We want a USB ring light on a folding floor stand, with the phone held in the middle of the light. It's for people who film themselves at home: lessons, make-up, selling online. Right now they lean a phone on some books under a ceiling lamp. It's a cheap product, about 50,000 a year, for indoor use only.

The middle of the light has to go from 1.15 m for someone sitting to at least 1.75 m for someone standing, and stay at any height between, set by hand without tools. More height sells. With the lamp off, the bare stand must pack into 550 mm, and shorter sells too. Everything together should weigh 1.3 kg at most. It mustn't tip on a 5 degree slope with a phone in it, at any height. The lamp should tilt 20 degrees every way, and lie right over one way for filming a table top. People will put their own cameras on the stand as well, so it needs a 1/4-20 tripod thread on top and has to carry 2 kg there.

The light should be at least 270 mm across, look even, dim, and go from warm (3,200 K) to daylight (5,600 K). It runs from an ordinary USB-A charger, 5 V and 2 A, on at least 2.5 m of lead. Phones are 65 to 80 mm wide, up to 165 mm long and 200 g, upright or sideways, and mustn't cover the light. Opening the holder should take no more than 25 N. We assemble and mould plastics ourselves, and have the usual suppliers round us for castings, extrusions, sheet metal, machining, rubber, electronics, plating and catalogue hardware.

## Design

**Height out of a short pack**

Two loads size the stand. A 2 kg camera is 20 N; with about 7 N of stand that makes 27 N, or 9 N a foot. If the camera sits 100 mm off the axis, it also bends the column with 2 N m and puts 12 N on the foot below it. The lamp itself is light, but it sits high, so it decides the tipping.

I use four nested tubes, 350, 382, 416 and 433 mm long. With 45 mm of overlap at each of three joints they draw out to 1,446 mm. The lamp's middle lies 226 mm above the top tube. If the column stood near the floor between legs that fold down, the light would reach only about 1.67 m. So I fold the legs upward instead: they pivot on a hub at the column's foot, which then stands 260 mm off the floor with the legs 55 degrees from upright, the narrowest spread that tipping allows. There the light goes from 0.92 to 1.93 m. Folded, the legs lie beside the column, and the pack is 463 mm of leg, 3 mm of end plug and 16 mm of hub: 482 mm.

Three tubes would also make 1.75 m and save a lock. For the reach I want, though, the top tube would grow to about 534 mm and the bare stand to 573 mm, over the limit. Height and a short pack both sell, so I pay for the fourth tube.

The tubes are drawn 6063-T6 aluminium, from 25.4 down to 15.9 mm across, with 0.7 mm walls. The weakest section of the top tube, through the cross holes at its foot, has a modulus of about 68 mm³, so 2 N m gives 29 MPa. Strength asks for no thicker wall.

**Holding the legs apart**

Each leg is tied to a slider on the lowest tube by two steel braces, so all three legs move together. A fixed spread would be simpler, but I want it adjustable. Tipping asks for 55 degrees at least: that puts the tipping edge 207 mm from the axis, against 166 mm at 40 degrees, and costs only 88 mm of height. There the legs meet the edge of the hub's floor, which stops them. The user can go on to 65 degrees, which moves the tipping edge to 228 mm for another 69 mm of height. So a knob draws the slit slider onto the tube, and friction holds any angle.

The price is force. At 55 degrees a foot's 9 N acts 376 mm from the pivot and the braces only 37.5 mm from it: 90 N per leg, about 230 N upward on the slider. Wider spreads ask for less. With friction of 0.2, the slider needs a hoop pull of 230 / (2π × 0.2) = 183 N, which an M4 bolt gives easily.

The hub is pulled the other way with up to 230 N, off the end of the tube. It is a pinch clamp, but I don't trust clamped nylon alone as it creeps. Two moulded pegs, 7.5 mm across, reach 0.6 mm into holes in the tube: 230 N on 9 mm² is 26 MPa, even without friction. They stop short of the bore, so the inner tube still passes.

**Locks that don't turn the tubes**

Twist locks are cheap, but round tubes turn with them and nobody sees whether they are shut. I use a slit nylon collar and a cam lever at each joint. The collar has 0.2 mm of play on the inner tube, so its slit must close by 0.6 mm before it grips; the cam draws 1.2 mm. It goes 10 degrees past its high point, so the load keeps it shut. A self-locking nut sets the grip without steps. To hold even the full 27 N, a collar needs a hoop pull of only 27 / (2π × 0.2) = 21 N, which is little for an M4 bolt. Two nylon half shells at each inner tube's foot guide it, and strike the collar's shoulder before the tube can come out.

**Aiming the lamp**

A single hinge can't tilt every way, so the lamp stands on a 16 mm ball. A wing screw drives a 45 degree wedge under a cup, which presses the ball against the head's seat. The ball leans 30 degrees all round and 90 degrees in a notch. A disc jams against the lamp to keep it facing the chosen way. Spigot, head and lamp all join on 1/4-20 threads.

**Light and phone**

The ring is 300 mm outside and 246 mm inside. The holder's ball sits 21 mm below the ring's middle, so an upright 165 mm phone reaches about 104 mm down. The fixed jaw lets an 80 mm wide one stand out 50 mm to one side, which puts its corners √(104² + 50²) = 115 mm from the ring's middle, or 97 mm with the phone sideways: inside the 123 mm radius. A bought gooseneck carries it and lets the user correct the height.

The ring holds 81 warm LEDs (3,000 K) and 81 cool ones (6,000 K), on three equal arcs that nest on a panel better than a full ring. At about 9.7 mA each they draw 1.57 A. A small controller in the lead dims each colour. The lead is 2.9 m long and leaves about 4.3 V at the ring, which the ballast resistors are chosen for.

In the phone holder, two springs of 0.14 N/mm push a sliding jaw shut: 7.2 N closed, 13.7 N fully open. An upright 65 mm phone is gripped with about 8.5 N, so rubber at a friction of 0.5 holds 8.5 N against its 2 N.

**Making 50,000**

Moulding suits the many shaped pieces. Collars, levers, hub, slider and knobs are glass-filled nylon, as they clamp or carry load; housing, holder and controller case are ABS; the diffuser is opal polycarbonate. They need even walls, draft, and slides for cross holes, straight clamp bores, windows and threads. Tubes and legs are sawn, drilled in a jig and anodised. Braces are stamped and painted. Spigot and head are turned aluminium, the ball stud is cold headed, and the wedge is sintered and oiled. Screws, nuts, rivets, inserts, gooseneck and moulded leads are bought.

Assembly starts with the slider on the lowest tube. The hub's lugs are wedged 3.5 mm apart to let its pegs in, and its pinch screw is tightened before the legs block the way. Legs and braces are riveted, but the front braces turn on the slider's bolt. The spigot is pressed and crimped into the bare top tube; each collar goes on from its inner tube's foot, then shells, tube and lever. The head is loaded from below and closed with thread lock. Ring, controller and phone holder are built apart and joined last.

**What I can promise**

- Light height: met, 0.92 to 1.93 m with the legs at 55 degrees, the narrowest spread that the hub allows; stepless and without tools.
- Pack: met, 482 mm bare, 517 mm with the head left on.
- Mass: estimated at 1.13 kg with the lamp; to be weighed.
- Tipping at 5 degrees: to be tested. Fully drawn out with the legs at 40 degrees, I estimate 7 degrees with a phone, but only about 5 with the lamp laid over. That has no margin, so the hub stops the legs at 55 degrees. With the weight centred some 1.2 m up, the 41 mm gained add about 2 degrees, which makes about 9 with a phone and 7 with the lamp laid over.
- Tilt: met for the angles, 30 degrees all round and 90 in the notch. That the ball holds there isn't shown yet: laid over, the ring's middle hangs 177 mm out from it, so the torque that the wing screw needs with lamp and phone has to be worked out before release, then tried.
- 2 kg on top: to be tested. The sums above leave margin in tube, slider and pegs. The flat braces are the weak spot: I estimate that they bend at a push of about 85 N on top of the stand, when each leg puts (85 + 7) / 3 × 376 / 37.5 = 307 N on its two braces. A loosely fitting slider may need about 1 N m on its knob.
- Tripod thread: met, 4 mm of 1/4-20 on a stud 5.3 mm tall. Camera makers commonly ask for a screw under 5.5 mm; on a stud of 8.5 mm, a camera with a shallower socket would need a spacer ring to seat. The three turns are still to be tested with 2 kg, as a camera's 2 N m pulls on them with about 340 N.
- Light size and colours: met, 300 mm, 3,000 to 6,000 K. Dimming: to be tested, once the controller's firmware is written.
- Even light: to be tested. Fed from one end, the ring would be about 14% dimmer at the far end, which meets the bright one. So short wires join the two ends and the lead feeds both: that quarters the drop, to about 3.5%.
- USB supply: to be measured. The light takes about 1.58 A, and an estimated 1.82 A of the 2 A at worst. Fed at one end it would be 1.69 A at worst, but feeding both lets the dimmer LEDs draw more, which adds up to 8%. Lead: met, 2.9 m.
- Phones: met for width, 60 to 83 mm between the middles of the pads, and for length and weight, both ways up.
- Opening force: met by estimate. The springs take 13.7 N, friction brings that to 17 to 19 N, and a very dry guide to about 22 N. Springs of 0.17 N/mm would grip harder, but a very dry guide would bring them to about 27 N, over the limit; 27 × 0.14 / 0.17 = 22 N.
- Indoor use: met; nothing is sealed against water.
- Cheap: not costed. The fourth tube and its lock are the first place to save.

design.py (build123d, millimetres) builds the pieces and their assembly, and ends with product, the parts list, where each made piece names the folder of its shop programs. Its other words: bodies: what moves as one, the first standing still; joins: how the copies of a body hold; joints: a tree, each at 0 in the pose drawn; after: joints that move first; holds_by: the pair that keeps a setting, or hand, or load; lifted: off the floor for this move; stops: copies that meet at the end of a range; loops: pins that close a linkage; springs: their two ends; cables: drawn only; order: each copy with the way it comes from, and how far; show: about six seconds of the product at work; set: formed after fitting; comes_out: pulls right out; along: threaded on before the wire is fixed; limbs: a latch, tab or flap that bends as part of its piece; carries: the load of its use; yearly: how many are made in a year; spec: the ratings, loads, sizes and flows of such a product; turn: leaves its place by turning; lead: screwed in along its way. Part 1 of 2:

FILE: design.py
"""USB ring light with a phone holder, on a telescoping stand with reverse-folding legs."""
from math import asin, cos, degrees, radians, sin, sqrt, tan

from build123d import *


DRAFT = 0.6
SLOPE = tan(radians(DRAFT))
UP = (Align.CENTER, Align.CENTER, Align.MIN)
DOWN = (Align.CENTER, Align.CENTER, Align.MAX)
UNC, UNC_PITCH, UNC_HOLE = 6.35, 1.27, 6.6  # 1/4-20 UNC tripod thread, ISO 1222
UNC_AF, UNC_JAM_NUT = 11.1, 4
M3_HOLE, M4_HOLE, M3_AF, M4_AF = 3.4, 4.2, 5.5, 7
PILOT, POST_D, SCREW_HOLE = 1.8, 4.6, 2.5  # for 2.2 mm thread-forming screws

# Legs and braces
LEG_WAYS = (-90, 30, 150)
LEG_D, LEG_WALL, LEG_L, LEG_STUB, LEG_ANGLE = 17.462, 0.9, 463, 8.2, 56  # drawn a degree clear of the stop
PLUG_H, PLUG_ROUND, PLUG_SHANK = 3, 2.8, 5.5
KNEE = 94  # from the leg's pivot to the braces' rivet
BRACE_L, BRACE_W, BRACE_T = 176, 12, 1.52
BRACE_AT_SLIDER, BRACE_AT_LEG = 13.3, 8.9  # inner face from the leg's middle
JOGGLE, JOGGLE_ANGLE, JOGGLE_R, JOGGLE_END = BRACE_AT_SLIDER - BRACE_AT_LEG, 15, 2, 10
HUB_R, HUB_TOP, HUB_FLOOR, HUB_WALL, HUB_GAP, HUB_W = 39, 9, -13.2, 3, 17.8, 25
HUB_BOTTOM = HUB_FLOOR - HUB_WALL
LEG_LEAST = 55  # where the leg lies in the cradle of the hub's floor; closer legs would let the stand tip
BOSS_WAY, BOSS_R, BOSS_TOP, BOSS_SLIT = 210, 30, 5, 4.2
PINCH_R, PINCH_Z, PINCH_L, PINCH_POCKET, KEY_HOLE = 23, -7, 16, 1.5, 7.6
LEDGE_D, FLOOR_SLOT, FLOOR_NECK = 23, 1.5, 8
HUB_PEG_D, HUB_PEG_HOLE, HUB_PEG_REACH = 7.5, 8, 0.6  # pegs in the base tube's wall carry the legs' pull; the pinch screw, at 0.3 N m, keeps them in
HUB_PEG_WAYS, HUB_PEG_Z, PEG_WINDOW, SHUT_OFF = (-60, 60), -3, (6, 10.5), 3
SLIDER_R, SLIDER_H, SLIDER_W, SLIDER_LUG, SLIDER_CHEEK = 24, 18, 26.2, 6.2, 3
LOCK_NUT_H, INSERT_D = 5, 5
KNOB_D, KNOB_L, KNOB_GRIP, KNOB_STEM, KNOB_INSERT = 24, 30, 16, 12, 12
HUB_RIVET, SLIDER_RIVET, KNEE_RIVET = HUB_W, 30, 21  # between the heads, once set
CLINCH = 2  # more shank, to roll over
PIVOT_Z = (LEG_L + PLUG_H - PLUG_ROUND) * cos(radians(LEG_ANGLE)) + (LEG_D / 2 - PLUG_ROUND) * sin(radians(LEG_ANGLE)) + PLUG_ROUND
KNEE_R, KNEE_Z = HUB_R + KNEE * sin(radians(LEG_ANGLE)), PIVOT_Z - KNEE * cos(radians(LEG_ANGLE))
BRACE_ANGLE = degrees(asin((KNEE_R - SLIDER_R) / BRACE_L))
SLIDER_Z = KNEE_Z + BRACE_L * cos(radians(BRACE_ANGLE))
LEG_RANGE = [LEG_LEAST - LEG_ANGLE, 180 - LEG_ANGLE]

# Column
TUBE_D = (25.4, 22.225, 19.05, 15.875)
TUBE_WALL = 0.7
TUBE_L = (350, 382, 416, 433)  # closed, each ends just over the hub's floor
TUBE_TOP = (PIVOT_Z + HUB_FLOOR + TUBE_L[0], 833, 994, 1105)
SHELL_L, SHELL_T, PEG_D, PEG_HOLE = 45, 0.7, 5, 5.2  # drawn out, the tubes overlap by a shell's length; the shells pass where a clamp squeezes the outer tube
COLLAR_WAYS = (0, -90, 180)
COLLAR_H, COLLAR_WALL, SLIT, SLIDE_PLAY, SEAT_PLAY = 34, 2.8, 2.4, 0.2, 0.1
COLLAR_SLIT = [(0, 0.2 - SLIT / 2), (40, -0.2 - SLIT / 2), (40, SLIT / 2 + 0.2), (0, SLIT / 2 - 0.2)]
CROSS_SLIT = 1.2
LUG_W, LUG_OUT, LUG_END = 13, 7.5, 5.8
BOLT_Z, BOLT_LUG, BOLT_L = 8.5, 15, 35
SCREW_Z, SCREW_LUG, SCREW_POCKET = -10.5, 10, 2.4
WASHER_D, WASHER_T = 12, 4
LEVER_L, LEVER_H, LEVER_OPEN, LEVER_TURNS = 25, 16, 100, (0, 180, 180)
CAM_R, CAM_THROW, CAM_OVER, CAM_SLOT = 7.5, 1.2, 10, 4.4
PIN_D, PIN_L = 8, 10
PIN_Y = LUG_W / 2 + WASHER_T + CAM_R + CAM_THROW * cos(radians(CAM_OVER))
SPIGOT_D, SPIGOT_H, SPIGOT_FOOT, SPIGOT_STUD = 12.5, 25.5, 15.4, 5.3  # the stud seats in shallow camera sockets
FLANGE_D, FLANGE_T = 18, 1.2  # lands on the small collar, so that the top tube stays in its jaws
SPIGOT_SHANK, SPIGOT_FIT = 18, TUBE_D[3] - 2 * TUBE_WALL + 0.02
DIMPLE_D, DIMPLE_Z, DIMPLE_DEEP = 5, -9, 1.3  # the tube is crimped into a cross hole of the shank
UNC_RELIEF = (4.6, 1.3)  # diameter and width

# Ball head, heights from the underside of its base
HEAD_Z = TUBE_TOP[3] + SPIGOT_H
HEAD_D, HEAD_H, HEAD_SEAM, HEAD_MOUTH, HEAD_SHOULDER = 27, 29.5, 4.5, 13, 27.8
HEAD_BORE, HEAD_THREAD, HEAD_PITCH, HEAD_RELIEF, HEAD_RECESS, BASE_H = 17, 22, 1, 1.6, 10.8, 10
HEAD_RINGS, RING_GROOVE = [7.5 + 3 * k for k in range(7)], (0.8, 0.25)  # grip grooves: heights, width and depth
SPANNER_R, SPANNER_HOLE = 8, (2.5, 3)  # two holes for a pin spanner: diameter and depth
BALL_D, BALL_Z, NECK_D, NECK_L, STUD_L = 16, 24, 5.5, 14, 29.5
NOTCH_W, NOTCH_FLOOR = 6.35, BALL_Z - NECK_D / 2 - 0.05
WING_Z, WING_X, WING_L, WING_SPAN, WING_TURN = 14, 17, 12, 21, 30
WEDGE_X, WEDGE_W, WEDGE_TOP, WEDGE_ANGLE = (1, 6.5), 6, 10.5, 45  # oiled, and steeper than both friction angles together
WING_SCREW_L = 16
CUP_Z = (13, 20.5)
KEYWAY_D, KEYWAY_Y = 4.763, 7.8  # keeps cup and wedge in line with the wing screw
DISC_D, DISC_H, DISC_Z = 27, 8, 39.5
DISC_NUT_Z = (DISC_H - UNC_JAM_NUT) / 2

# Ring, depths from the back of the housing
RING_D, RING_BORE, RING_DEPTH = 300, 246, 33
RING_R = (RING_D + RING_BORE) / 4
TRAY_HALF, TRAY_H, TRAY_WALL, SKIRT_Z, DOME_T = 11, 21, 1.6, 17, 1.7
SKIRT_PLAY, DOME_SEAT = 0.4, 0.7  # room for the unlike shrinkage of the two rings
BARB, BARB_Z, BARB_ARC, BARB_OFF, WINDOW_W, SNAP_PLAY = 1.1, 19, 3, 22.5, 10, 0.25  # eight snaps, two to a quarter
BLOCK_W, BLOCK_R = 34, 153.5
MOUNT_Z, MOUNT_BOSS = 8, 6.8
BLOCK_BACK, BLOCK_H = MOUNT_Z - MOUNT_BOSS, MOUNT_Z + MOUNT_BOSS
MOUNT_INSERT, MOUNT_FLANGE = (8, 9.5), (10.5, 1.3)  # diameter and length of the 1/4-20 inserts, ISO 1222 sockets
ARC_W, ARC_T, ARC_Z, ARC_GAP, ARC_CELLS, ARC_POST_HOLE = 17.6, 1.2, 15.8, 0.3, 9, 10
LEAD_WAY = -103  # where the lead leaves and the first arc starts
ARC_WAYS = [LEAD_WAY + 60 + 120 * k for k in range(3)]
ARC_POSTS, ARC_RIBS = (-2.5 * 120 / ARC_CELLS, 2.5 * 120 / ARC_CELLS), (-53, 0, 53)
ARC_PADS, ARC_PAD_WAY = (-7.2, 0, 7.2), 58.9  # warm return, plus, cool return
LEAD_D, CORE_D, RELIEF_NECK, RELIEF_FLANGE, RELIEF_L = 3, 1.1, 5.6, 7, 9  # the ballast suits 2.9 m of lead with copper cores of 24 AWG
RING_Z = HEAD_Z + DISC_Z + DISC_H + BLOCK_R

# Phone holder
GOOSE_D, GOOSE_RISE, GOOSE_BEND, FERRULE_D, FERRULE_L = 7, 103, 35, 9, 16
GOOSE_STUD, GOOSE_REACH, GOOSE_BALL, KNUCKLE_D, KNUCKLE_Z = 8.5, 52, 15, 8.4, FERRULE_L - 1.5
GOOSE_SEAT = RING_R - TRAY_HALF - MOUNT_FLANGE[1]  # the ferrule bears on the insert's brass flange
CLAMP_W, CLAMP_H, JAW_W, JAW_T, JAW_STROKE = 28, 72, 29, 4, 23
CLAMP_T, CLAMP_WALL, COVER_T, JAW_REACH = 9, 1.8, 2.2, 23
CLAMP_END = CLAMP_H / 2 - JAW_T
CLAMP_POSTS = ((0, 24.5), (0, -28))
TONGUE_W, RAIL_W, FOOT_Y, BAR_T, JAW_PLAY = 10.6, 2.6, -22, 3, 0.2
PAD_W, PAD_L, PAD_T = 24, 12, 2
SPRING_D, SPRING_WIRE, SPRING_COILS, SPRING_FREE, SPRING_X = 6, 0.5, 27, 78, 8.8  # 0.14 N/mm
SPRING_PEG, SPRING_Z = (4.4, 27), (CLAMP_T - CLAMP_WALL) / 2  # diameter and length
SPRING_L = CLAMP_END - CLAMP_WALL - FOOT_Y
# The collet and its nut, heights from the back of the cover
SOCKET_R, SOCKET_L, SOCKET_BALL, SOCKET_LIP, SOCKET_SEAT = 9.4, 14, 11, 0.23, (3, 4.5)
SOCKET_SLIT, SOCKET_ROOT, CONE_Z, CONE_ANGLE = 1.8, 1, 11.5, 20
SOCKET_PITCH, THREAD_Z, THREAD_TURNS, THREAD_H, THREAD_W, FLANK = 2.5, 2, 3.25, 0.9, 1.5, 30
SOCKET_Z = -COVER_T - SOCKET_BALL  # the ball's centre
NUT_D, NUT_Z, NUT_L, NUT_MOUTH, NUT_CONE, NUT_LIP, NUT_PLAY = 26, 1.5, 16, 13.2, (12.2, 15.1), 16, 0.15
NUT_BORE = SOCKET_R + THREAD_H + NUT_PLAY
TOOTH_W, TOOTH_ARC, TOOTH_WAYS, TOOTH_WINDOW = 0.8, 36, (-45, 45, 135, 225), 7.4
TOOTH_Z = THREAD_Z + SOCKET_PITCH - (THREAD_W + TOOTH_W) / 2 + NUT_PLAY * tan(radians(FLANK)) - 0.02  # against the thread's flank

# Controller, lying on the floor at the end of the lead
CASE_L, CASE_W, CASE_H, CASE_SEAM, CASE_WALL = 88, 25, 13, 7, 1.6
CASE_AT, PLUG_AT = (-365, -72), (-395, 20)
CASE_POSTS = ((-30.5, 0), (30.5, 0))
BOARD_L, BOARD_W, BOARD_T, BOARD_Z = 78, 20, 1.2, 3.8
SUPPLY_PADS, LAMP_PADS = [(-36.5, y) for y in (-6, 6)], [(36.5, y) for y in (-6, 0, 6)]
KEYS, KEY_D, KEY_H, MAT_L, MAT_W = [(9 * k - 13.5, 0) for k in range(4)], 6, 2.8, 38, 16
MAT_H, SWITCH_H, KEY_SWING = CASE_H - CASE_WALL - BOARD_Z - BOARD_T, 5, 7
KEY_ROOT, KEY_PLAY, PLUNGER_D = MAT_W / 2 - 1.5, 0.35, 4
USB_SHELL, USB_GRIP = (12, 12, 4.5), (28, 16, 8)  # USB-A plug


def polar(r, angle, z=0):
    return (r * cos(radians(angle)), r * sin(radians(angle)), z)


def make_tube(k):
    with BuildPart() as tube:
        Cylinder(TUBE_D[k] / 2, TUBE_L[k], align=UP)
        Cylinder(TUBE_D[k] / 2 - TUBE_WALL, TUBE_L[k], align=UP, mode=Mode.SUBTRACT)
        if k:  # for the guide shells' pegs
            with Locations(Plane.YZ * Pos(0, SHELL_L / 2)):
                Cylinder(PEG_HOLE / 2, 2 * TUBE_D[k], mode=Mode.SUBTRACT)
    return tube.part


def make_base_tube():
    with BuildPart() as tube:
        add(make_tube(0))
        with Locations(*[Rot(0, 0, way) for way in HUB_PEG_WAYS]), Locations(Plane.YZ * Pos(0, HUB_PEG_Z - HUB_FLOOR)):  # for the hub's pegs
            Cylinder(HUB_PEG_HOLE / 2, TUBE_D[0], align=UP, mode=Mode.SUBTRACT)
    return tube.part


def make_top_tube():
    r, dimple = TUBE_D[3] / 2, DIMPLE_D / 2
    floor = r - DIMPLE_DEEP
    with BuildPart() as tube:
        add(make_tube(3))
        for turn in (0, 180):  # crimped once the spigot is in
            with Locations(Rot(0, 0, turn) * Pos(floor, 0, TUBE_L[3] + DIMPLE_Z) * Rot(0, 90, 0)):
                Cylinder(dimple, TUBE_WALL, align=UP)
                Cone(dimple - DIMPLE_DEEP, dimple, TUBE_WALL, align=DOWN)
                Cone(dimple - DIMPLE_DEEP, dimple, DIMPLE_DEEP + 0.1, align=UP, mode=Mode.SUBTRACT)
    return tube.part


def make_guide_shell(k):
    r = TUBE_D[k] / 2
    with BuildPart() as shell:
        with BuildSketch():
            Circle(r + SHELL_T)
        extrude(amount=SHELL_L)
        chamfer(shell.edges().sort_by(Axis.Z)[0], 0.2)  # leads it into the outer tube
        Cylinder(r, SHELL_L, align=UP, mode=Mode.SUBTRACT)
        split(bisect_by=Plane.YZ.offset(1))
        with BuildSketch(Plane.YZ.offset(r - 2 * TUBE_WALL)):
            with Locations((0, SHELL_L / 2)):
                Circle(PEG_D / 2)
        extrude(amount=2 * TUBE_WALL + 0.2)
        Cylinder(r - TUBE_WALL, SHELL_L, align=UP, mode=Mode.SUBTRACT)
    return shell.part


def make_collar(k):
    """Its origin is the top of the outer tube k; the lugs point to +x."""
    r, half = TUBE_D[k] / 2, COLLAR_H / 2
    bore, seat, out, x = (TUBE_D[k + 1] + SLIDE_PLAY) / 2, r + SEAT_PLAY / 2, r + COLLAR_WALL, r + LUG_OUT
    with BuildPart() as collar:
        with BuildSketch(Plane.XZ):
            with BuildLine():
                ThreePointArc((out - 0.5, -half), (out, -5), (out - 1.4, half))
                Polyline((out - 1.4, half), (0, half), (0, -half), (out - 0.5, -half))
            make_face()
        revolve(axis=Axis.Z)
        with BuildSketch(Plane.XZ):
            for z, high in ((BOLT_Z, BOLT_LUG), (SCREW_Z, SCREW_LUG)):
                with Locations(((x + LUG_END) / 2, z)):
                    RectangleRounded(x + LUG_END, high, 2.5)
        extrude(amount=LUG_W / 2, both=True, taper=2 * DRAFT)
        Cylinder(bore, half, align=UP, mode=Mode.SUBTRACT)
        Cylinder(seat, half, align=DOWN, mode=Mode.SUBTRACT)
        with BuildSketch():
            Polygon(*COLLAR_SLIT, align=None)
        extrude(amount=half, both=True, mode=Mode.SUBTRACT)
        with BuildSketch(Plane.XZ):  # frees the cam's jaws from the half that grips the outer tube
            SlotCenterPoint((x, 0), (r / 4, 0), CROSS_SLIT)
        extrude(amount=out + 1, both=True, taper=-DRAFT, mode=Mode.SUBTRACT)
        for z, hole in ((BOLT_Z, M4_HOLE), (SCREW_Z, M3_HOLE)):
            with Locations(Plane.XZ * Pos(x, z)):
                Cylinder(hole / 2, LUG_W, mode=Mode.SUBTRACT)
        with BuildSketch(Plane.XZ.offset(-LUG_W / 2)):
            with Locations((x, SCREW_Z)):
                RegularPolygon(M3_AF / 2 + 0.05, 6, major_radius=False, rotation=30)
        extrude(amount=SCREW_POCKET, mode=Mode.SUBTRACT)
    return collar.part


def lever_slot():
    """The room that the draw bolt sweeps in the cam; its ends stop the lever, shut and open."""
    apex = Vector(polar(2.03 / cos(radians(LEVER_OPEN / 2)), 270 + LEVER_OPEN / 2))
    with BuildPart() as slot:
        with BuildSketch():
            Polygon(apex, apex + polar(60, 90), apex + polar(60, 90 + LEVER_OPEN), align=None)
        extrude(amount=CAM_SLOT / 2, both=True)
    return slot.part


def make_lever():
    """Its origin is the cross pin; shut, the draw bolt comes from +y."""
    with BuildPart() as lever:
        with BuildSketch():
            with Locations(polar(CAM_THROW, 90 + CAM_OVER)):
                Circle(CAM_R)
            with BuildLine():
                Polyline((5, 1), (0, -6), (LEVER_L + 1, -7.5), (LEVER_L + 1, -4.5))
                RadiusArc((LEVER_L + 1, -4.5), (5, 1), 30)
            make_face()
        extrude(amount=LEVER_H / 2, both=True, taper=DRAFT)
        with BuildSketch(Plane.XZ):  # the handle tapers to its tip
            with Locations((-1, 0)):
                Circle(LEVER_H / 2 - 0.1)
            with Locations((LEVER_L - 2, 0)):
                Circle(2)
            with BuildLine():
                Polyline((0.95, 7.65), (LEVER_L - 1.5, 1.94), (LEVER_L - 1.5, -1.94), (0.95, -7.65), close=True)
            make_face()
        extrude(amount=2 * CAM_R, both=True, mode=Mode.INTERSECT)
        Cylinder(PIN_D / 2 + 0.1, LEVER_H, mode=Mode.SUBTRACT)
        add(lever_slot(), mode=Mode.SUBTRACT)
    return lever.part


def make_thrust_washer():
    with BuildPart() as washer:
        with BuildSketch():
            Circle(WASHER_D / 2)
        extrude(amount=WASHER_T, taper=2 * DRAFT)
        Hole(M4_HOLE / 2)
    return washer.part


def pinch_hole():
    """The pinch screw's hole, and its way in through the front fork's cheek; the lugs point to +x."""
    with BuildPart() as hole:
        with Locations(Location((PINCH_R, LUG_W / 2, PINCH_Z), (-90, 0, 0))):
            Cylinder(M4_HOLE / 2, LUG_W - PINCH_POCKET + 0.2, align=DOWN)
            Cone(KEY_HOLE / 2, KEY_HOLE / 2 + 80 * SLOPE, 80, align=UP)
    return hole.part


def hub_peg():
    """It stands in the socket at +x and ends short of the tube's bore; on its ramp the tube springs the slit socket open."""
    r, half = TUBE_D[0] / 2, HUB_PEG_D / 2
    tip = r - HUB_PEG_REACH
    with BuildPart() as peg:
        with BuildSketch(Plane.XZ.shift_origin((0, 0, HUB_PEG_Z))):
            Polygon((tip, 0), (tip + half * SLOPE, -half), (r + 1, -half), (r + 1, half), (r + SEAT_PLAY, half), align=None)
        revolve(axis=Axis.Z)
        with BuildSketch(Plane.YZ.shift_origin((0, 0, HUB_PEG_Z))):
            Circle(half)
        extrude(amount=TUBE_D[0], mode=Mode.INTERSECT)
    return peg.part


def peg_window():
    """The steel that forms a peg's underside comes up through the hub's floor."""
    bore, high = (TUBE_D[0] + SEAT_PLAY) / 2, HUB_PEG_Z - HUB_BOTTOM
    with BuildPart() as window:
        with BuildSketch(Plane.XY.offset(HUB_BOTTOM)):
            with Locations((LEDGE_D / 2, 0)):
                Rectangle(*PEG_WINDOW)
        extrude(amount=high, taper=SHUT_OFF)
        with Locations((0, 0, HUB_BOTTOM)):
            Cone(bore + high * SLOPE + 0.05, bore + 0.05, high, align=UP, mode=Mode.INTERSECT)
    return window.part


def hub_moulding():
    """Its origin is on the column's axis, level with the legs' pivots; the slit lugs point to +x."""
    high, r, cheek = HUB_TOP - HUB_BOTTOM, TUBE_D[0] / 2, (HUB_W - HUB_GAP) / 2 + 0.1
    with BuildPart() as fork:
        with Locations((r, 0, HUB_BOTTOM)):
            Box(HUB_R + 6 - r, HUB_GAP + 2, HUB_WALL, align=(Align.MIN, Align.CENTER, Align.MIN))
        with Locations(Location((HUB_R, 0, 0), (0, -LEG_LEAST, 0))):  # a cradle in the floor's edge stops the leg
            Cylinder(LEG_D / 2, KNEE, mode=Mode.SUBTRACT)
        with BuildSketch(Plane.XY.offset(HUB_BOTTOM)):
            with Locations(*[(HUB_R / 2 + 7.5, s * (HUB_GAP + cheek) / 2) for s in (-1, 1)]):
                Rectangle(HUB_R - 1, cheek)
        extrude(amount=high, taper=DRAFT)
        fillet(fork.edges().filter_by(Axis.Y).group_by(Axis.Z)[-1].group_by(Axis.X)[-1], 7)
    with BuildPart() as hub:
        with BuildSketch(Plane.XY.offset(HUB_BOTTOM)):  # lugs that draw the socket shut on the tube
            with Locations((BOSS_R / 2, 0)):
                RectangleRounded(BOSS_R, LUG_W + 0.2, 3)
        extrude(amount=BOSS_TOP - HUB_BOTTOM, taper=DRAFT)
        with BuildSketch(Plane.XY.offset(PINCH_Z - M4_AF / sqrt(3))):  # the nut drops into this channel
            with Locations((PINCH_R, -LUG_W / 2)):
                Rectangle(M4_AF + 0.1, 2 * PINCH_POCKET)
        extrude(amount=high, taper=-DRAFT, mode=Mode.SUBTRACT)
        with BuildSketch(Plane.XY.offset(HUB_BOTTOM)):
            Circle(r + HUB_WALL)
        extrude(amount=high, taper=DRAFT)
        with PolarLocations(0, 3, 60):
            add(fork.part)
        with Locations((0, 0, HUB_FLOOR)):
            Cylinder(r + SEAT_PLAY / 2, high, align=UP, mode=Mode.SUBTRACT)
        with BuildSketch(Plane.XY.offset(HUB_BOTTOM)):  # the slit runs on round the floor, which hangs on the far side
            Circle(LEDGE_D / 2)
            Rectangle(BOSS_R + 1, BOSS_SLIT, align=(Align.MIN, Align.CENTER))
            Circle(LEDGE_D / 2 - FLOOR_SLOT, mode=Mode.SUBTRACT)
            Rectangle(LEDGE_D, FLOOR_NECK, align=(Align.MAX, Align.CENTER), mode=Mode.SUBTRACT)
        extrude(amount=high, taper=-DRAFT, mode=Mode.SUBTRACT)
        add(pinch_hole(), mode=Mode.SUBTRACT)
        with Locations(*[Rot(0, 0, way) for way in HUB_PEG_WAYS]):
            add(peg_window(), mode=Mode.SUBTRACT)
            add(hub_peg())
    return hub.part


def make_hub():
    with BuildPart() as hub:
        add(hub_moulding())
        with PolarLocations(HUB_R, 3, 60):  # drilled in a jig, as slides draw only along two square axes
            Cylinder(M4_HOLE / 2, HUB_W + 2, rotation=(90, 0, 0), mode=Mode.SUBTRACT)
    return hub.part


def lock_nut_pocket():  # its nut keeps the slider's bolt from turning
    with BuildPart() as pocket:
        with BuildSketch(Plane((SLIDER_R, -SLIDER_W / 2, 0), x_dir=(1, 0, 0), z_dir=(0, 1, 0))):
            RegularPolygon(M4_AF / 2 + 0.1, 6, major_radius=False)
        extrude(amount=LOCK_NUT_H + 0.2, taper=DRAFT)
    return pocket.part

def slider_moulding():
    """Its origin is level with the braces' pivots; the slit lug points to +x."""
    span = SLIDER_W - SLIDER_CHEEK
    with BuildPart() as cheeks:
        with BuildSketch():
            with Locations(*[(SLIDER_R / 2 + 6.5, s * span / 2) for s in (-1, 1)]):
                Rectangle(SLIDER_R, SLIDER_CHEEK)
        extrude(amount=SLIDER_H / 2, both=True, taper=DRAFT)
        fillet(cheeks.edges().filter_by(Axis.Y).filter_by(lambda e: e.center().X > SLIDER_R and abs(e.center().Z) > 1), 3)
    with BuildPart() as slider:
        with BuildSketch():
            Circle(TUBE_D[0] / 2 + HUB_WALL)
        extrude(amount=SLIDER_H / 2, both=True, taper=2 * DRAFT)
        with PolarLocations(0, 3):
            add(cheeks.part)
        with BuildSketch():  # the folded legs lie on these walls
            with PolarLocations(SLIDER_R + SLIDER_LUG - 1.2, 2, 120, 240):
                Rectangle(2.4, span)
        extrude(amount=SLIDER_LUG - 1, both=True, taper=DRAFT)
        with Locations((SLIDER_R - 6, 0)):
            Box(12, span, 2.6)
        with Locations(Plane.XZ * Pos(SLIDER_R, 0)):
            Cylinder(SLIDER_LUG, span)
            Cylinder(M4_HOLE / 2, SLIDER_W, mode=Mode.SUBTRACT)
        Cylinder((TUBE_D[0] + SLIDE_PLAY) / 2, SLIDER_H, mode=Mode.SUBTRACT)  # without draft, so that it grips over its whole height
        with BuildSketch(Plane.YZ):  # the slit opens from the middle both ways
            Polygon(*[(s * (SLIT / 2 + abs(z) * SLOPE), s * z) for s in (1, -1) for z in (-SLIDER_H, 0, SLIDER_H)], align=None)
        extrude(amount=2 * SLIDER_R, mode=Mode.SUBTRACT)
        add(lock_nut_pocket(), mode=Mode.SUBTRACT)
    return slider.part


def make_slider():
    with BuildPart() as slider:
        add(slider_moulding())
        with PolarLocations(SLIDER_R, 2, 120, 240):  # drilled like the hub's
            Cylinder(M4_HOLE / 2, SLIDER_W + 2, rotation=(90, 0, 0), mode=Mode.SUBTRACT)
    return slider.part


def make_slider_knob():
    rim = KNOB_L - KNOB_GRIP
    with BuildPart() as knob:
        with BuildSketch(Plane.XY.offset(rim)):
            Circle(KNOB_D / 2)
            with PolarLocations(KNOB_D / 2 + 2.6, 6):
                Circle(4, mode=Mode.SUBTRACT)
        extrude(amount=KNOB_GRIP, taper=2 * DRAFT)
        with BuildSketch(Plane.XZ):  # crown
            with BuildLine():
                Polyline((0, KNOB_L), (0, 0), (KNOB_D / 2 + 1, 0), (KNOB_D / 2 + 1, KNOB_L - 1.5))
                TangentArc((0, KNOB_L), (KNOB_D / 2 + 1, KNOB_L - 1.5), tangent=(1, 0))
            make_face()
        revolve(axis=Axis.Z, mode=Mode.INTERSECT)
        with BuildSketch(Plane.XY.offset(rim)):
            Circle(KNOB_D / 2 - 3.4)
        extrude(amount=KNOB_GRIP - 3, taper=2 * DRAFT, mode=Mode.SUBTRACT)
        Cone(KNOB_STEM / 2 - 0.3, KNOB_STEM / 2, KNOB_L - 2, align=UP)
        Cone(2, 1.7, KNOB_L - 3, align=UP, mode=Mode.SUBTRACT)
        Cylinder(INSERT_D / 2, KNOB_INSERT, align=UP, mode=Mode.SUBTRACT)  # moulded over the threaded insert
    return knob.part


def make_leg():
    """Its origin is the pivot; the foot is at -z."""
    with BuildPart() as leg:
        with BuildSketch(Plane.XY.offset(LEG_STUB)):
            Circle(LEG_D / 2)
            Circle(LEG_D / 2 - LEG_WALL, mode=Mode.SUBTRACT)
        extrude(amount=-LEG_L - LEG_STUB)
        with Locations(Plane.XZ), Locations((0, 0), (0, -KNEE)):
            Cylinder(M4_HOLE / 2, 2 * LEG_D, mode=Mode.SUBTRACT)
    return leg.part


def make_leg_plug():
    shank = LEG_D / 2 - LEG_WALL
    with BuildPart() as plug:
        Cylinder(LEG_D / 2, PLUG_H, align=UP)
        fillet(plug.edges().sort_by(Axis.Z)[-1], PLUG_ROUND)
        with BuildSketch(Plane.XZ):  # an oversize soft shank
            Polygon((shank + 0.5, 0), (shank + 0.45, 1.2 - PLUG_SHANK), (shank - 0.3, -PLUG_SHANK), (shank - PLUG_H, -PLUG_SHANK), (shank - PLUG_H - 0.2, 0), align=None)
        revolve(axis=Axis.Z)
    return plug.part


def make_brace():
    """The slider's hole is the origin; the joggle steps down toward the leg."""
    end, mid = BRACE_L - JOGGLE_END, BRACE_T / 2
    with BuildPart() as brace:
        with BuildSketch(Plane.XZ):
            with BuildLine():
                FilletPolyline((-BRACE_W, mid), (end - JOGGLE / tan(radians(JOGGLE_ANGLE)), mid), (end, mid - JOGGLE), (BRACE_L + BRACE_W, mid - JOGGLE), radius=JOGGLE_R + mid)
                offset(amount=mid)
            make_face()
        extrude(amount=BRACE_W, both=True)
        with BuildSketch():
            with Locations((BRACE_L / 2, 0)):
                SlotCenterToCenter(BRACE_L, BRACE_W)
            with Locations((0, 0), (BRACE_L, 0)):
                Circle(M4_HOLE / 2, mode=Mode.SUBTRACT)
        extrude(amount=2 * JOGGLE, both=True, mode=Mode.INTERSECT)
    return brace.part


def make_spigot():
    fit, flange, body, stud, relief = SPIGOT_FIT / 2, FLANGE_D / 2, SPIGOT_D / 2, UNC / 2, UNC_RELIEF[0] / 2
    start, top = SPIGOT_H + UNC_RELIEF[1], SPIGOT_H + SPIGOT_STUD
    with BuildPart() as spigot:
        with BuildSketch(Plane.XZ):
            Polygon((0, -SPIGOT_SHANK), (fit - 0.5, -SPIGOT_SHANK), (fit, 1.5 - SPIGOT_SHANK), (fit, 0), (flange, 0), (flange, FLANGE_T), (SPIGOT_FOOT / 2, 2), (body, 8),
                    (body, SPIGOT_H - 0.4), (body - 0.4, SPIGOT_H), (relief, SPIGOT_H), (relief, start), (stud, start), (stud, top - 0.8), (stud - 0.8, top), (0, top), align=None)
        revolve(axis=Axis.Z)
        with Locations(Plane.YZ * Pos(0, DIMPLE_Z)):
            Cylinder(DIMPLE_D / 2, FLANGE_D, mode=Mode.SUBTRACT)
    return spigot.part


def make_head_base():
    r, thread, start = HEAD_D / 2, HEAD_THREAD / 2, HEAD_SEAM + HEAD_RELIEF
    with BuildPart() as base:
        with BuildSketch(Plane.XZ):
            Polygon((UNC / 2, 0), (r - 0.5, 0), (r, 0.5), (r, HEAD_SEAM - 0.5), (r - 0.5, HEAD_SEAM), (thread - 0.7, HEAD_SEAM), (thread - 0.7, start),
                    (thread, start), (thread, BASE_H - 0.6), (thread - 0.6, BASE_H), (UNC / 2, BASE_H), align=None)
        revolve(axis=Axis.Z)
        with PolarLocations(SPANNER_R, 2):
            Cylinder(SPANNER_HOLE[0] / 2, SPANNER_HOLE[1], align=UP, mode=Mode.SUBTRACT)
    return base.part


def seat_z(r):
    """Height of the head body's 60 degree seat, which touches the ball."""
    return BALL_Z + BALL_D - r * tan(radians(60))


def make_head_body():
    r, bore, mouth, thread, relief = HEAD_D / 2, HEAD_BORE / 2, HEAD_MOUTH / 2, HEAD_THREAD / 2, HEAD_RECESS - HEAD_RELIEF
    with BuildPart() as body:
        with BuildSketch(Plane.XZ):
            Polygon((thread, HEAD_SEAM), (r - 0.5, HEAD_SEAM), (r, HEAD_SEAM + 0.5), (r, HEAD_SHOULDER - 0.5), (r - 0.5, HEAD_SHOULDER), (mouth + 2.5, HEAD_SHOULDER), (mouth + 0.8, HEAD_H),
                    (mouth, HEAD_H), (mouth, seat_z(mouth)), (bore, seat_z(bore)), (bore, HEAD_RECESS), (thread + 0.15, HEAD_RECESS), (thread + 0.15, relief), (thread, relief), align=None)
            with Locations(*[(r, z) for z in HEAD_RINGS]):
                Rectangle(2 * RING_GROOVE[1], RING_GROOVE[0], mode=Mode.SUBTRACT)
        revolve(axis=Axis.Z)
        with Locations((0, KEYWAY_Y, HEAD_RECESS)):
            Cylinder(KEYWAY_D / 2, HEAD_H, align=UP, mode=Mode.SUBTRACT)
        with BuildSketch(Plane.XZ):  # the stud lies over in this notch at the back
            with Locations((0, HEAD_H)):
                SlotOverall(2 * (HEAD_H - NOTCH_FLOOR), NOTCH_W, rotation=90)
        extrude(amount=-HEAD_D, mode=Mode.SUBTRACT)
        with Locations(Plane.YZ * Pos(0, WING_Z)):  # M4
            Cylinder(2, HEAD_D, align=UP, mode=Mode.SUBTRACT)
    return body.part


def make_ball_stud():
    with BuildPart() as stud:
        with Locations((0, 0, NECK_L)):
            Cylinder(UNC / 2, STUD_L - NECK_L, align=UP)
        chamfer(stud.edges().sort_by(Axis.Z)[-1], 0.6)
        Cylinder(NECK_D / 2, NECK_L, align=UP)
        Sphere(BALL_D / 2)
    return stud.part


def make_wedge():
    with BuildPart() as wedge:
        with BuildSketch(Plane.XZ) as side:
            Polygon(*[(x, BASE_H) for x in WEDGE_X], *[(x, WEDGE_TOP + x * tan(radians(WEDGE_ANGLE))) for x in WEDGE_X[::-1]], align=None)
            fillet(side.vertices(), 0.4)
        extrude(amount=WEDGE_W / 2, both=True)
    return wedge.part


def make_ball_cup():
    high = CUP_Z[1] - CUP_Z[0]
    with BuildPart() as channel:  # the wedge runs in it
        with BuildSketch(Plane.XY.offset(CUP_Z[0])):
            Rectangle(2 * HEAD_BORE, WEDGE_W + 0.4)
        extrude(amount=high, taper=DRAFT)
        split(bisect_by=Plane(Location((0, 0, WEDGE_TOP), (0, -WEDGE_ANGLE, 0))), keep=Keep.BOTTOM)
    with BuildPart() as cup:
        for y, r in ((0, HEAD_BORE / 2 - 0.1), (KEYWAY_Y, KEYWAY_D / 2 - 0.15)):  # the cup and its key
            with Locations((0, y, CUP_Z[0])):
                Cone(r - high * SLOPE, r, high, align=UP)
        with Locations((0, 0, BALL_Z)):
            Sphere(BALL_D / 2, mode=Mode.SUBTRACT)
        add(channel.part, mode=Mode.SUBTRACT)
    return cup.part


def make_wing_knob():
    with BuildPart() as knob:
        with BuildSketch():
            SlotOverall(WING_SPAN, 4)
        extrude(amount=WING_L, taper=2 * DRAFT)
        with BuildSketch(Plane.XZ):
            RectangleRounded(WING_SPAN + 1, 2 * WING_L, 4)
        extrude(amount=4, both=True, mode=Mode.INTERSECT)
        Cone(5.9, 5.5, WING_L - 1, align=UP)
        with Locations((0, 0, WEDGE_X[1] + WING_SCREW_L - WING_X)):  # moulded over the screw's head
            add(make_hex_screw(WING_SCREW_L), mode=Mode.SUBTRACT)
    return knob.part


def make_jam_disc():
    with BuildPart() as disc:
        with BuildSketch():
            Circle(DISC_D / 2)
        extrude(amount=DISC_H, taper=2 * DRAFT)
        fillet(disc.faces().sort_by(Axis.Z)[-1].edges(), 0.6)
        with BuildSketch(Plane.XZ):  # cored from below
            Polygon((8.2, 0), (DISC_D / 2 - 2, 0), (DISC_D / 2 - 2.1, DISC_H - 2.2), (8.3, DISC_H - 2.2), align=None)
        revolve(axis=Axis.Z, mode=Mode.SUBTRACT)
        with BuildSketch(Plane.XY.offset(DISC_NUT_Z)):  # moulded over its nut
            RegularPolygon(UNC_AF / 2, 6, major_radius=False)
        extrude(amount=UNC_JAM_NUT, mode=Mode.SUBTRACT)
        Hole(UNC_HOLE / 2)
    return disc.part


def mount_bore():
    """One pin forms the seats of both inserts, and the recess for the lower one's flange."""
    with BuildPart() as bore:
        with Locations(Location((0, MOUNT_FLANGE[1] - BLOCK_R, MOUNT_Z), (-90, 0, 0))):
            Cylinder(MOUNT_INSERT[0] / 2, BLOCK_R - GOOSE_SEAT, align=UP)
            Cylinder(MOUNT_FLANGE[0] / 2, 40, align=DOWN)
    return bore.part


def make_housing():
    """Its origin is the middle of the back; the light goes to +z, the mount is at -y."""
    foot, rim, inside = TRAY_HALF - 0.25, RING_R + TRAY_HALF, TRAY_HALF - TRAY_WALL - 0.25
    with BuildPart() as barb:
        with BuildSketch(Plane.XZ):
            Polygon((rim - 1, BARB_Z), (rim + BARB, BARB_Z), (rim + BARB, BARB_Z + 0.4), (rim - 0.3, TRAY_H - 0.1), (rim - 1, TRAY_H - 0.1), align=None)
        revolve(axis=Axis.Z, revolution_arc=BARB_ARC)
    with BuildPart() as housing:
        with BuildSketch(Plane.XZ.shift_origin((RING_R, 0, 0))) as tray:
            side = [(foot, 0), (TRAY_HALF, BARB_Z), (TRAY_HALF - 0.1, TRAY_H), (inside + 0.25, TRAY_H), (inside, TRAY_WALL)]
            Polygon(*side, *[(-x, z) for x, z in side[::-1]], align=None)
            fillet(tray.vertices().group_by(Axis.Y)[1], 1)
            fillet(tray.vertices().group_by(Axis.Y)[0], 2.6)
        revolve(axis=Axis.Z)
        with PolarLocations(0, 8, BARB_OFF - BARB_ARC / 2):
            add(barb.part)
        with BuildSketch(Plane.XY.offset(BLOCK_H)):  # mounting block
            with Locations((0, 6 - BLOCK_R)):
                Rectangle(BLOCK_W, 12.1)
            Circle(RING_R + TRAY_HALF - 1.2, mode=Mode.SUBTRACT)
        extrude(amount=BLOCK_BACK - BLOCK_H, taper=DRAFT)
        with BuildSketch(Plane.XY.offset(BLOCK_BACK)):  # cored from behind
            with Locations((0, 6 - BLOCK_R)), GridLocations(22, 0, 2, 1):
                Rectangle(8, 8)
            Circle(RING_R + TRAY_HALF, mode=Mode.SUBTRACT)
        extrude(amount=BLOCK_H - BLOCK_BACK - 2, taper=DRAFT, mode=Mode.SUBTRACT)
        with BuildSketch(Plane.XZ.offset(RING_R - inside - 1)):  # boss for both inserts, from wall to wall
            with Locations((0, MOUNT_Z)):
                Circle(MOUNT_BOSS - 0.1)
                Trapezoid(2 * MOUNT_BOSS, MOUNT_Z - 1, 89, align=(Align.CENTER, Align.MAX))
        extrude(amount=2 * inside + 2)
        with BuildSketch():  # cored from behind
            with Locations((0, -RING_R)), GridLocations(2 * MOUNT_BOSS - 4.6, 0, 2, 1):
                Rectangle(1.6, 2 * inside - 2)
        extrude(amount=3.6, taper=DRAFT, mode=Mode.SUBTRACT)
        add(mount_bore(), mode=Mode.SUBTRACT)
        posts = [polar(RING_R, way + a) for way in ARC_WAYS for a in ARC_POSTS]
        with BuildSketch(Plane.XY.offset(1)):  # ribs and posts under the LED arcs
            with Locations(*[Rot(0, 0, way + a) * Pos(RING_R, 0) for way in ARC_WAYS for a in ARC_RIBS]):
                Rectangle(2 * inside + 1.4, 1.35)
            with Locations(*posts):
                Circle(POST_D / 2)
        extrude(amount=ARC_Z - 1, taper=DRAFT)
        with Locations((0, 0, ARC_Z)), Locations(*posts):
            Cone(PILOT / 2 - 0.09, PILOT / 2 + 0.03, ARC_POST_HOLE, align=DOWN, mode=Mode.SUBTRACT)
        with BuildSketch():  # the lead's hole and a keyhole hanger
            with Locations(polar(RING_R, LEAD_WAY)):
                Circle(RELIEF_NECK / 2)
            with Locations((0, RING_R - 3)):
                Circle(4)
                SlotCenterPoint((0, 4), (0, 8), 4)
        extrude(amount=TRAY_WALL, mode=Mode.SUBTRACT)
    return housing.part


def snap_windows():  # one quarter's pair, toward +x
    x, y, _ = polar(RING_R + TRAY_HALF, BARB_OFF)
    with BuildPart() as windows:
        with Locations((x - 4, -y, BARB_Z - SNAP_PLAY), (x - 4, y, BARB_Z - SNAP_PLAY)):
            Box(60, WINDOW_W, TRAY_H - BARB_Z + SNAP_PLAY, align=(Align.MIN, Align.CENTER, Align.MIN))
    return windows.part


def make_diffuser():
    half, dome, skirt = (RING_D - RING_BORE) / 4, RING_DEPTH - TRAY_H, TRAY_HALF + SKIRT_PLAY
    with BuildPart() as diffuser:
        with BuildSketch(Plane.XZ.shift_origin((RING_R, 0, 0))):
            with Locations((0, TRAY_H)):
                Ellipse(half - 0.1, dome)
                Ellipse(TRAY_HALF - DOME_SEAT, dome - DOME_T, mode=Mode.SUBTRACT)
                Rectangle(2 * half, 2 * dome, align=(Align.CENTER, Align.MIN), mode=Mode.INTERSECT)
            for s in (-1, 1):  # skirts over the housing's walls
                Polygon(*[(s * x, z) for x, z in ((half, SKIRT_Z), (half - 0.1, TRAY_H), (skirt - 0.05, TRAY_H), (skirt, SKIRT_Z + 1), (TRAY_HALF + BARB, SKIRT_Z))], align=None)
        revolve(axis=Axis.Z)
        with PolarLocations(0, 4):
            add(snap_windows(), mode=Mode.SUBTRACT)
    return diffuser.part


def make_led_arc():
    with BuildPart() as arc:
        with BuildSketch():
            Circle(RING_R + ARC_W / 2)
            Circle(RING_R - ARC_W / 2, mode=Mode.SUBTRACT)
            Polygon((0, 0), polar(2 * RING_D, ARC_GAP / 2 - 60), polar(2 * RING_D, 60 - ARC_GAP / 2), align=None, mode=Mode.INTERSECT)
            with Locations(*[polar(RING_R, a) for a in ARC_POSTS]):
                Circle(SCREW_HOLE / 2, mode=Mode.SUBTRACT)
        extrude(amount=ARC_T)
    return arc.part


def jaw_outline():
    """Rounds the corners of a jaw's tip."""
    with BuildPart() as outline:
        with BuildSketch(Plane.XZ):
            RectangleRounded(JAW_W + 1, 2 * JAW_REACH, 7)
        extrude(amount=CLAMP_H, both=True)
    return outline.part


def make_clamp_body():
    """Its origin is the middle of the open back; the jaws point to +z."""
    with BuildPart() as body:
        with BuildSketch():
            with Locations((0, JAW_T / 2 - CLAMP_H / 2)):
                RectangleRounded(JAW_W, JAW_T, 1.5)
        extrude(amount=JAW_REACH + 1, taper=DRAFT)
        add(jaw_outline(), mode=Mode.INTERSECT)
        with BuildSketch():
            with Locations((0, -1)):
                RectangleRounded(CLAMP_W, 2 * CLAMP_END + 2, 1)
        extrude(amount=CLAMP_T, taper=DRAFT)
        with BuildSketch():  # room for jaw and springs
            with Locations((0, -CLAMP_WALL / 2)):
                RectangleRounded(CLAMP_W - 2 * CLAMP_WALL, 2 * CLAMP_END - CLAMP_WALL, 0.5)
            with Locations((0, CLAMP_END)):
                Rectangle(TONGUE_W + 2 * JAW_PLAY, 8)
        extrude(amount=CLAMP_T - CLAMP_WALL, taper=DRAFT, mode=Mode.SUBTRACT)
        with Locations(*CLAMP_POSTS):
            Cone(POST_D / 2, POST_D / 2 + 0.1, CLAMP_T - 1, align=UP)
            Cylinder(PILOT / 2, CLAMP_T - CLAMP_WALL, align=UP, mode=Mode.SUBTRACT)
    return body.part


def make_sliding_jaw():
    stop = CLAMP_POSTS[0][1] - POST_D / 2 - JAW_STROKE  # this bar meets the upper post
    with BuildPart() as jaw:
        with BuildSketch(Plane.XY.offset(JAW_PLAY)):
            with BuildLine():
                Polyline((-JAW_W / 2, CLAMP_H / 2 - 1.4), (-JAW_W / 2, CLAMP_END), (JAW_W / 2, CLAMP_END), (JAW_W / 2, CLAMP_H / 2 - 1.4))
                ThreePointArc((JAW_W / 2, CLAMP_H / 2 - 1.4), (0, CLAMP_H / 2), (-JAW_W / 2, CLAMP_H / 2 - 1.4))
            make_face()
        extrude(amount=JAW_REACH, taper=DRAFT)
        add(jaw_outline(), mode=Mode.INTERSECT)
        for x, y, wide, long in ((0, FOOT_Y - BAR_T / 2, CLAMP_W - 2 * CLAMP_WALL - 2 * JAW_PLAY, BAR_T), (0, stop - BAR_T / 2, TONGUE_W - 2, BAR_T),
                                 *[(s * (TONGUE_W - RAIL_W) / 2, (CLAMP_END + FOOT_Y) / 2, RAIL_W, CLAMP_END - FOOT_Y + 2) for s in (-1, 1)]):
            with BuildSketch(Plane.XY.offset(JAW_PLAY)):
                with Locations((x, y)):
                    Rectangle(wide, long)
            extrude(amount=CLAMP_T - CLAMP_WALL - 2 * JAW_PLAY, taper=DRAFT)
        with Locations(*[Location((s * SPRING_X, FOOT_Y - 1, SPRING_Z), (-90, 0, 0)) for s in (-1, 1)]):  # keep the springs straight
            Cone(SPRING_PEG[0] / 2, SPRING_PEG[0] / 2 - 0.3, SPRING_PEG[1] + 1, align=UP)
    return jaw.part


def ridge(inner, outer, wide, flank, turns):
    """A right-hand thread that starts on +x; it is wide at the inner radius, and its flanks close in outward."""
    tip = wide - 2 * (outer - inner) * tan(radians(flank))
    with BuildPart() as turn:
        with BuildLine() as path:
            Helix(SOCKET_PITCH, turns * SOCKET_PITCH, inner)
        with BuildSketch(Plane.XZ):
            Polygon((inner, -wide / 2), (outer, -tip / 2), (outer, tip / 2), (inner, wide / 2), align=None)
        sweep(path=path.line, is_frenet=True)
    return turn.part


def cone_r(z):
    """Radius of the cone on which the nut closes the collet."""
    return SOCKET_R - (z - CONE_Z) * tan(radians(CONE_ANGLE))


def socket_slits():
    with BuildPart() as slits:
        with BuildSketch(Plane.XY.offset(SOCKET_L + 1)):
            with PolarLocations(SOCKET_R, 4):
                Rectangle(6, SOCKET_SLIT)
        extrude(amount=SOCKET_ROOT - SOCKET_L - 1, taper=DRAFT)
    return slits.part

def make_clamp_cover():
    """Its origin is the middle of its back; the four fingers that snap over the ball point to +z."""
    lip, sunk = GOOSE_BALL / 2 - SOCKET_LIP, 0.2
    quarter = ridge(SOCKET_R - sunk, SOCKET_R + THREAD_H, THREAD_W + 2 * sunk * tan(radians(FLANK)), FLANK, 0.24)
    with BuildPart() as cover:
        with BuildSketch(Plane.XZ):
            Polygon((lip - 0.15, 0), (SOCKET_R, 0), (SOCKET_R, CONE_Z), (cone_r(SOCKET_L), SOCKET_L), (lip + 0.4, SOCKET_L), (lip, SOCKET_L - 1), align=None)
            Polygon((SOCKET_SEAT[0] - 0.1, 0), (SOCKET_SEAT[1] + 0.1, 0), (SOCKET_SEAT[1], SOCKET_BALL - 5), (SOCKET_SEAT[0], SOCKET_BALL - 5), align=None)
        revolve(axis=Axis.Z)
        with Locations(*[Location((0, 0, THREAD_Z + (k + 0.02) * SOCKET_PITCH / 4), (0, 0, 90 * (k + 0.02))) for k in range(round(4 * THREAD_TURNS))]):
            add(quarter)
        add(socket_slits(), mode=Mode.SUBTRACT)
        with Locations((0, 0, SOCKET_BALL)):
            Sphere(GOOSE_BALL / 2, mode=Mode.SUBTRACT)
        with BuildSketch():
            with Locations((0, JAW_T / 2)):
                RectangleRounded(CLAMP_W, CLAMP_H - JAW_T, 1.5)
            with Locations(*[(x, -y) for x, y in CLAMP_POSTS]):
                Circle(SCREW_HOLE / 2, mode=Mode.SUBTRACT)
        extrude(amount=-COVER_T)
    return cover.part


def on_thread(angle):
    """The place of a tooth of the nut, so far round the thread."""
    return Location((0, 0, TOOTH_Z + SOCKET_PITCH * angle / 360), (0, 0, angle))


def nut_windows():
    """One over each tooth, so that the nut leaves a plain mould without an unscrewing core."""
    top = NUT_Z + NUT_L
    with BuildPart() as windows:
        for angle in TOOTH_WAYS:
            with BuildSketch(Plane.XY.offset(top).rotated((0, 0, angle))):
                Circle(NUT_BORE + 0.2)
                Circle(cone_r(NUT_CONE[1]) - 0.2, mode=Mode.SUBTRACT)
                Rectangle(NUT_D, TOOTH_WINDOW, align=(Align.MIN, Align.CENTER), mode=Mode.INTERSECT)
            extrude(amount=on_thread(angle).position.Z - top, taper=DRAFT)
    return windows.part


def make_socket_nut():
    """Its origin is the cover's; four teeth run on the thread, and its cone closes the fingers on the ball."""
    top, mouth = NUT_Z + NUT_L, NUT_MOUTH / 2
    tooth = ridge(SOCKET_R + NUT_PLAY, NUT_BORE + 0.3, TOOTH_W, -FLANK, TOOTH_ARC / 360)
    with BuildPart() as nut:
        with BuildSketch(Plane.XY.offset(NUT_Z)):
            Circle(NUT_D / 2)
            with PolarLocations(NUT_D / 2 + 1.3, 12, 15):
                Circle(2, mode=Mode.SUBTRACT)
        extrude(amount=NUT_L, taper=DRAFT)
        with BuildSketch(Plane.XZ):
            Polygon((0, NUT_Z), (NUT_BORE + 0.1, NUT_Z), (NUT_BORE, NUT_CONE[0] - 0.9), *[(cone_r(z), z) for z in NUT_CONE], (mouth, NUT_LIP), (mouth + 0.1, top), (0, top), align=None)
            Polygon((NUT_D / 2 - 1.2, top), (NUT_D / 2 + 1, top - 5), (NUT_D / 2 + 1, top), align=None)
        revolve(axis=Axis.Z, mode=Mode.SUBTRACT)
        add(nut_windows(), mode=Mode.SUBTRACT)
        with Locations(*[on_thread(angle - TOOTH_ARC / 2) for angle in TOOTH_WAYS]):
            add(tooth)
    return nut.part


def make_jaw_pad():
    with BuildPart() as pad:
        with BuildSketch():
            RectangleRounded(PAD_W, PAD_L, 4)
        extrude(amount=PAD_T + 0.6, taper=2 * DRAFT)
        with BuildSketch(Plane.YZ):  # a hollow seat for the phone's edge
            with Locations((0, PAD_T + 20)):
                Circle(20)
        extrude(amount=PAD_W, both=True, mode=Mode.SUBTRACT)
    return pad.part


def make_jaw_spring():
    with BuildPart() as spring:
        Cylinder(SPRING_D / 2, SPRING_L, align=UP)
        Hole(SPRING_D / 2 - SPRING_WIRE)
    return spring.part


def case_shell(high):
    """Half of the controller's case, from the seam at z = 0 upward."""
    with BuildPart() as shell:
        with BuildSketch():
            RectangleRounded(CASE_L, CASE_W, 6)
        extrude(amount=high, taper=2 * DRAFT)
        fillet(shell.edges().group_by(Axis.Z)[-1], 2)
        with BuildSketch():
            RectangleRounded(CASE_L - 2 * CASE_WALL, CASE_W - 2 * CASE_WALL, 6 - CASE_WALL)
        extrude(amount=high - CASE_WALL, taper=2 * DRAFT, mode=Mode.SUBTRACT)
        with Locations(Plane.YZ):
            Cylinder(RELIEF_NECK / 2, 2 * CASE_L, mode=Mode.SUBTRACT)
    return shell.part


def make_case_top():
    high, board = CASE_H - CASE_SEAM, BOARD_Z + BOARD_T - CASE_SEAM
    with BuildPart() as top:
        add(case_shell(high))
        with Locations((0, 0, board)), Locations(*CASE_POSTS):
            Cone(POST_D / 2, POST_D / 2 + 0.1, high - board - 1, align=UP)
            Cylinder(PILOT / 2, high - board - 1.2, align=UP, mode=Mode.SUBTRACT)
        with Locations(*KEYS):
            Hole(KEY_D / 2 + 0.3)
    return top.part


def make_case_bottom():
    board = CASE_SEAM - BOARD_Z
    with BuildPart() as bottom:
        add(case_shell(CASE_SEAM))
        with BuildSketch(Plane.XY.offset(CASE_SEAM - 1)):  # posts, and a rib under the keys
            Rectangle(1.2, BOARD_W - 4)
            with Locations(*CASE_POSTS):
                Circle(3.8)
        extrude(amount=board + 1 - CASE_SEAM, taper=2 * DRAFT)
        with Locations((0, 0, CASE_SEAM)), Locations(*CASE_POSTS):
            CounterBoreHole(SCREW_HOLE / 2, 2.4, BOARD_Z - CASE_WALL)
    return bottom.part


def make_keypad():
    with BuildPart() as keypad:
        with BuildSketch():
            RectangleRounded(MAT_L, MAT_W, 2)
        extrude(amount=MAT_H, taper=2 * DRAFT)
        with BuildSketch():
            RectangleRounded(MAT_L - 2.6, MAT_W - 2.6, 1)
        extrude(amount=MAT_H - 1, taper=2 * DRAFT, mode=Mode.SUBTRACT)
        with Locations((0, 0, MAT_H)), Locations(*KEYS):
            Cone(KEY_D / 2, KEY_D / 2 - 0.1, KEY_H, align=UP)
            Cylinder(PLUNGER_D / 2, MAT_H - SWITCH_H - KEY_PLAY, align=DOWN)  # presses the switch
        fillet(keypad.edges().group_by(Axis.Z)[-1], 0.8)
    return keypad.part


def make_control_board():
    with BuildPart() as board:
        with BuildSketch():
            Rectangle(BOARD_L, BOARD_W)
            with Locations(*CASE_POSTS):
                Circle(SCREW_HOLE / 2, mode=Mode.SUBTRACT)
        extrude(amount=BOARD_T)
    return board.part


# Bought parts


def make_gooseneck():
    with BuildPart() as neck:
        with BuildLine(Plane.YZ) as path:
            FilletPolyline((0, FERRULE_L), (0, GOOSE_RISE), (-GOOSE_REACH, GOOSE_RISE), radius=GOOSE_BEND)
        with BuildSketch(Plane.XY.offset(FERRULE_L)):
            Circle(GOOSE_D / 2)
        sweep(path=path.line)
        with Locations((0, 0, KNUCKLE_Z)):
            Sphere(KNUCKLE_D / 2)
        with Locations(Location((0, -GOOSE_REACH, GOOSE_RISE), (-90, 0, 0))):
            Sphere(GOOSE_BALL / 2)
            Cylinder(GOOSE_D / 2 + 0.5, GOOSE_BALL, align=UP)
    return neck.part


def make_gooseneck_foot():
    with BuildPart() as foot:
        Cylinder(FERRULE_D / 2, FERRULE_L, align=UP)
        Cylinder(UNC / 2, GOOSE_STUD, align=DOWN)
        with Locations((0, 0, KNUCKLE_Z)):
            Sphere(KNUCKLE_D / 2, mode=Mode.SUBTRACT)
    return foot.part


def make_hex_screw(long):
    with BuildPart() as screw:
        with BuildSketch():
            RegularPolygon(M4_AF / 2, 6, major_radius=False)
        extrude(amount=2.8)
        Cylinder(2, long, align=DOWN)
    return screw.part


def make_pan_screw(d, long, head, high):
    with BuildPart() as screw:
        Cylinder(head / 2, high, align=UP)
        fillet(screw.edges().sort_by(Axis.Z)[-1], high / 2)
        with Locations((0, 0, high)):
            for turn in (0, 90):
                Box(0.55 * head, 0.12 * head, high, rotation=(0, 0, turn), mode=Mode.SUBTRACT)
        Cylinder(d / 2, long, align=DOWN)
    return screw.part


def make_nut(d, flats, high):
    with BuildPart() as nut:
        with BuildSketch():
            RegularPolygon(flats / 2, 6, major_radius=False)
            Circle(d / 2, mode=Mode.SUBTRACT)
        extrude(amount=high)
    return nut.part


def make_rivet(grip):  # semi-tubular; drawn as set, rolled over with end play
    with BuildPart() as rivet:
        with Locations((0, 0, -4.5)):
            Sphere(5.7)
        split(bisect_by=Plane.XY)
        Cylinder(2, grip, align=DOWN)
        with Locations((0, 0, -grip)):
            Cylinder(3, 0.9, align=DOWN)
            fillet(rivet.edges().sort_by(Axis.Z)[0], 0.7)
            Cylinder(1.4, 2, mode=Mode.SUBTRACT)
    return rivet.part


def make_insert():
    with BuildPart() as insert:
        Cylinder(INSERT_D / 2, KNOB_INSERT, align=DOWN)
        Hole(2)
    return insert.part


def make_mount_insert():
    with BuildPart() as insert:
        for size, long in (MOUNT_INSERT, MOUNT_FLANGE):
            Cylinder(size / 2, long, align=DOWN)
        Hole(UNC / 2)
    return insert.part


def make_cap_screw(long):
    with BuildPart() as screw:
        with BuildSketch():
            Circle(3.5)
        extrude(amount=4)
        with BuildSketch(Plane.XY.offset(4)):
            RegularPolygon(1.5, 6, major_radius=False)
        extrude(amount=-2.2, mode=Mode.SUBTRACT)
        Cylinder(2, long, align=DOWN)
    return screw.part


def make_draw_bolt():
    with BuildPart() as bolt:
        Cylinder(2, BOLT_L, align=DOWN)
    return bolt.part


def make_cross_pin():
    with BuildPart() as pin:
        Cylinder(PIN_D / 2, PIN_L)
        Cylinder(2, 2 * PIN_D, rotation=(90, 0, 0), mode=Mode.SUBTRACT)
    return pin.part


def make_strain_relief():
    """Its origin is on the wall's outer face; the lead leaves toward +z."""
    bore, neck, flange, wall = LEAD_D / 2, RELIEF_NECK / 2, RELIEF_FLANGE / 2, -CASE_WALL - 0.1
    with BuildPart() as relief:
        with BuildSketch(Plane.XZ):
            Polygon((bore, wall - 2), (neck, wall - 2), (flange, wall - 0.5), (flange, wall), (neck, wall), (neck, 0), (flange, 0), (flange, 1.5), (bore + 0.7, RELIEF_L), (bore, RELIEF_L), align=None)
        revolve(axis=Axis.Z)
    return relief.part
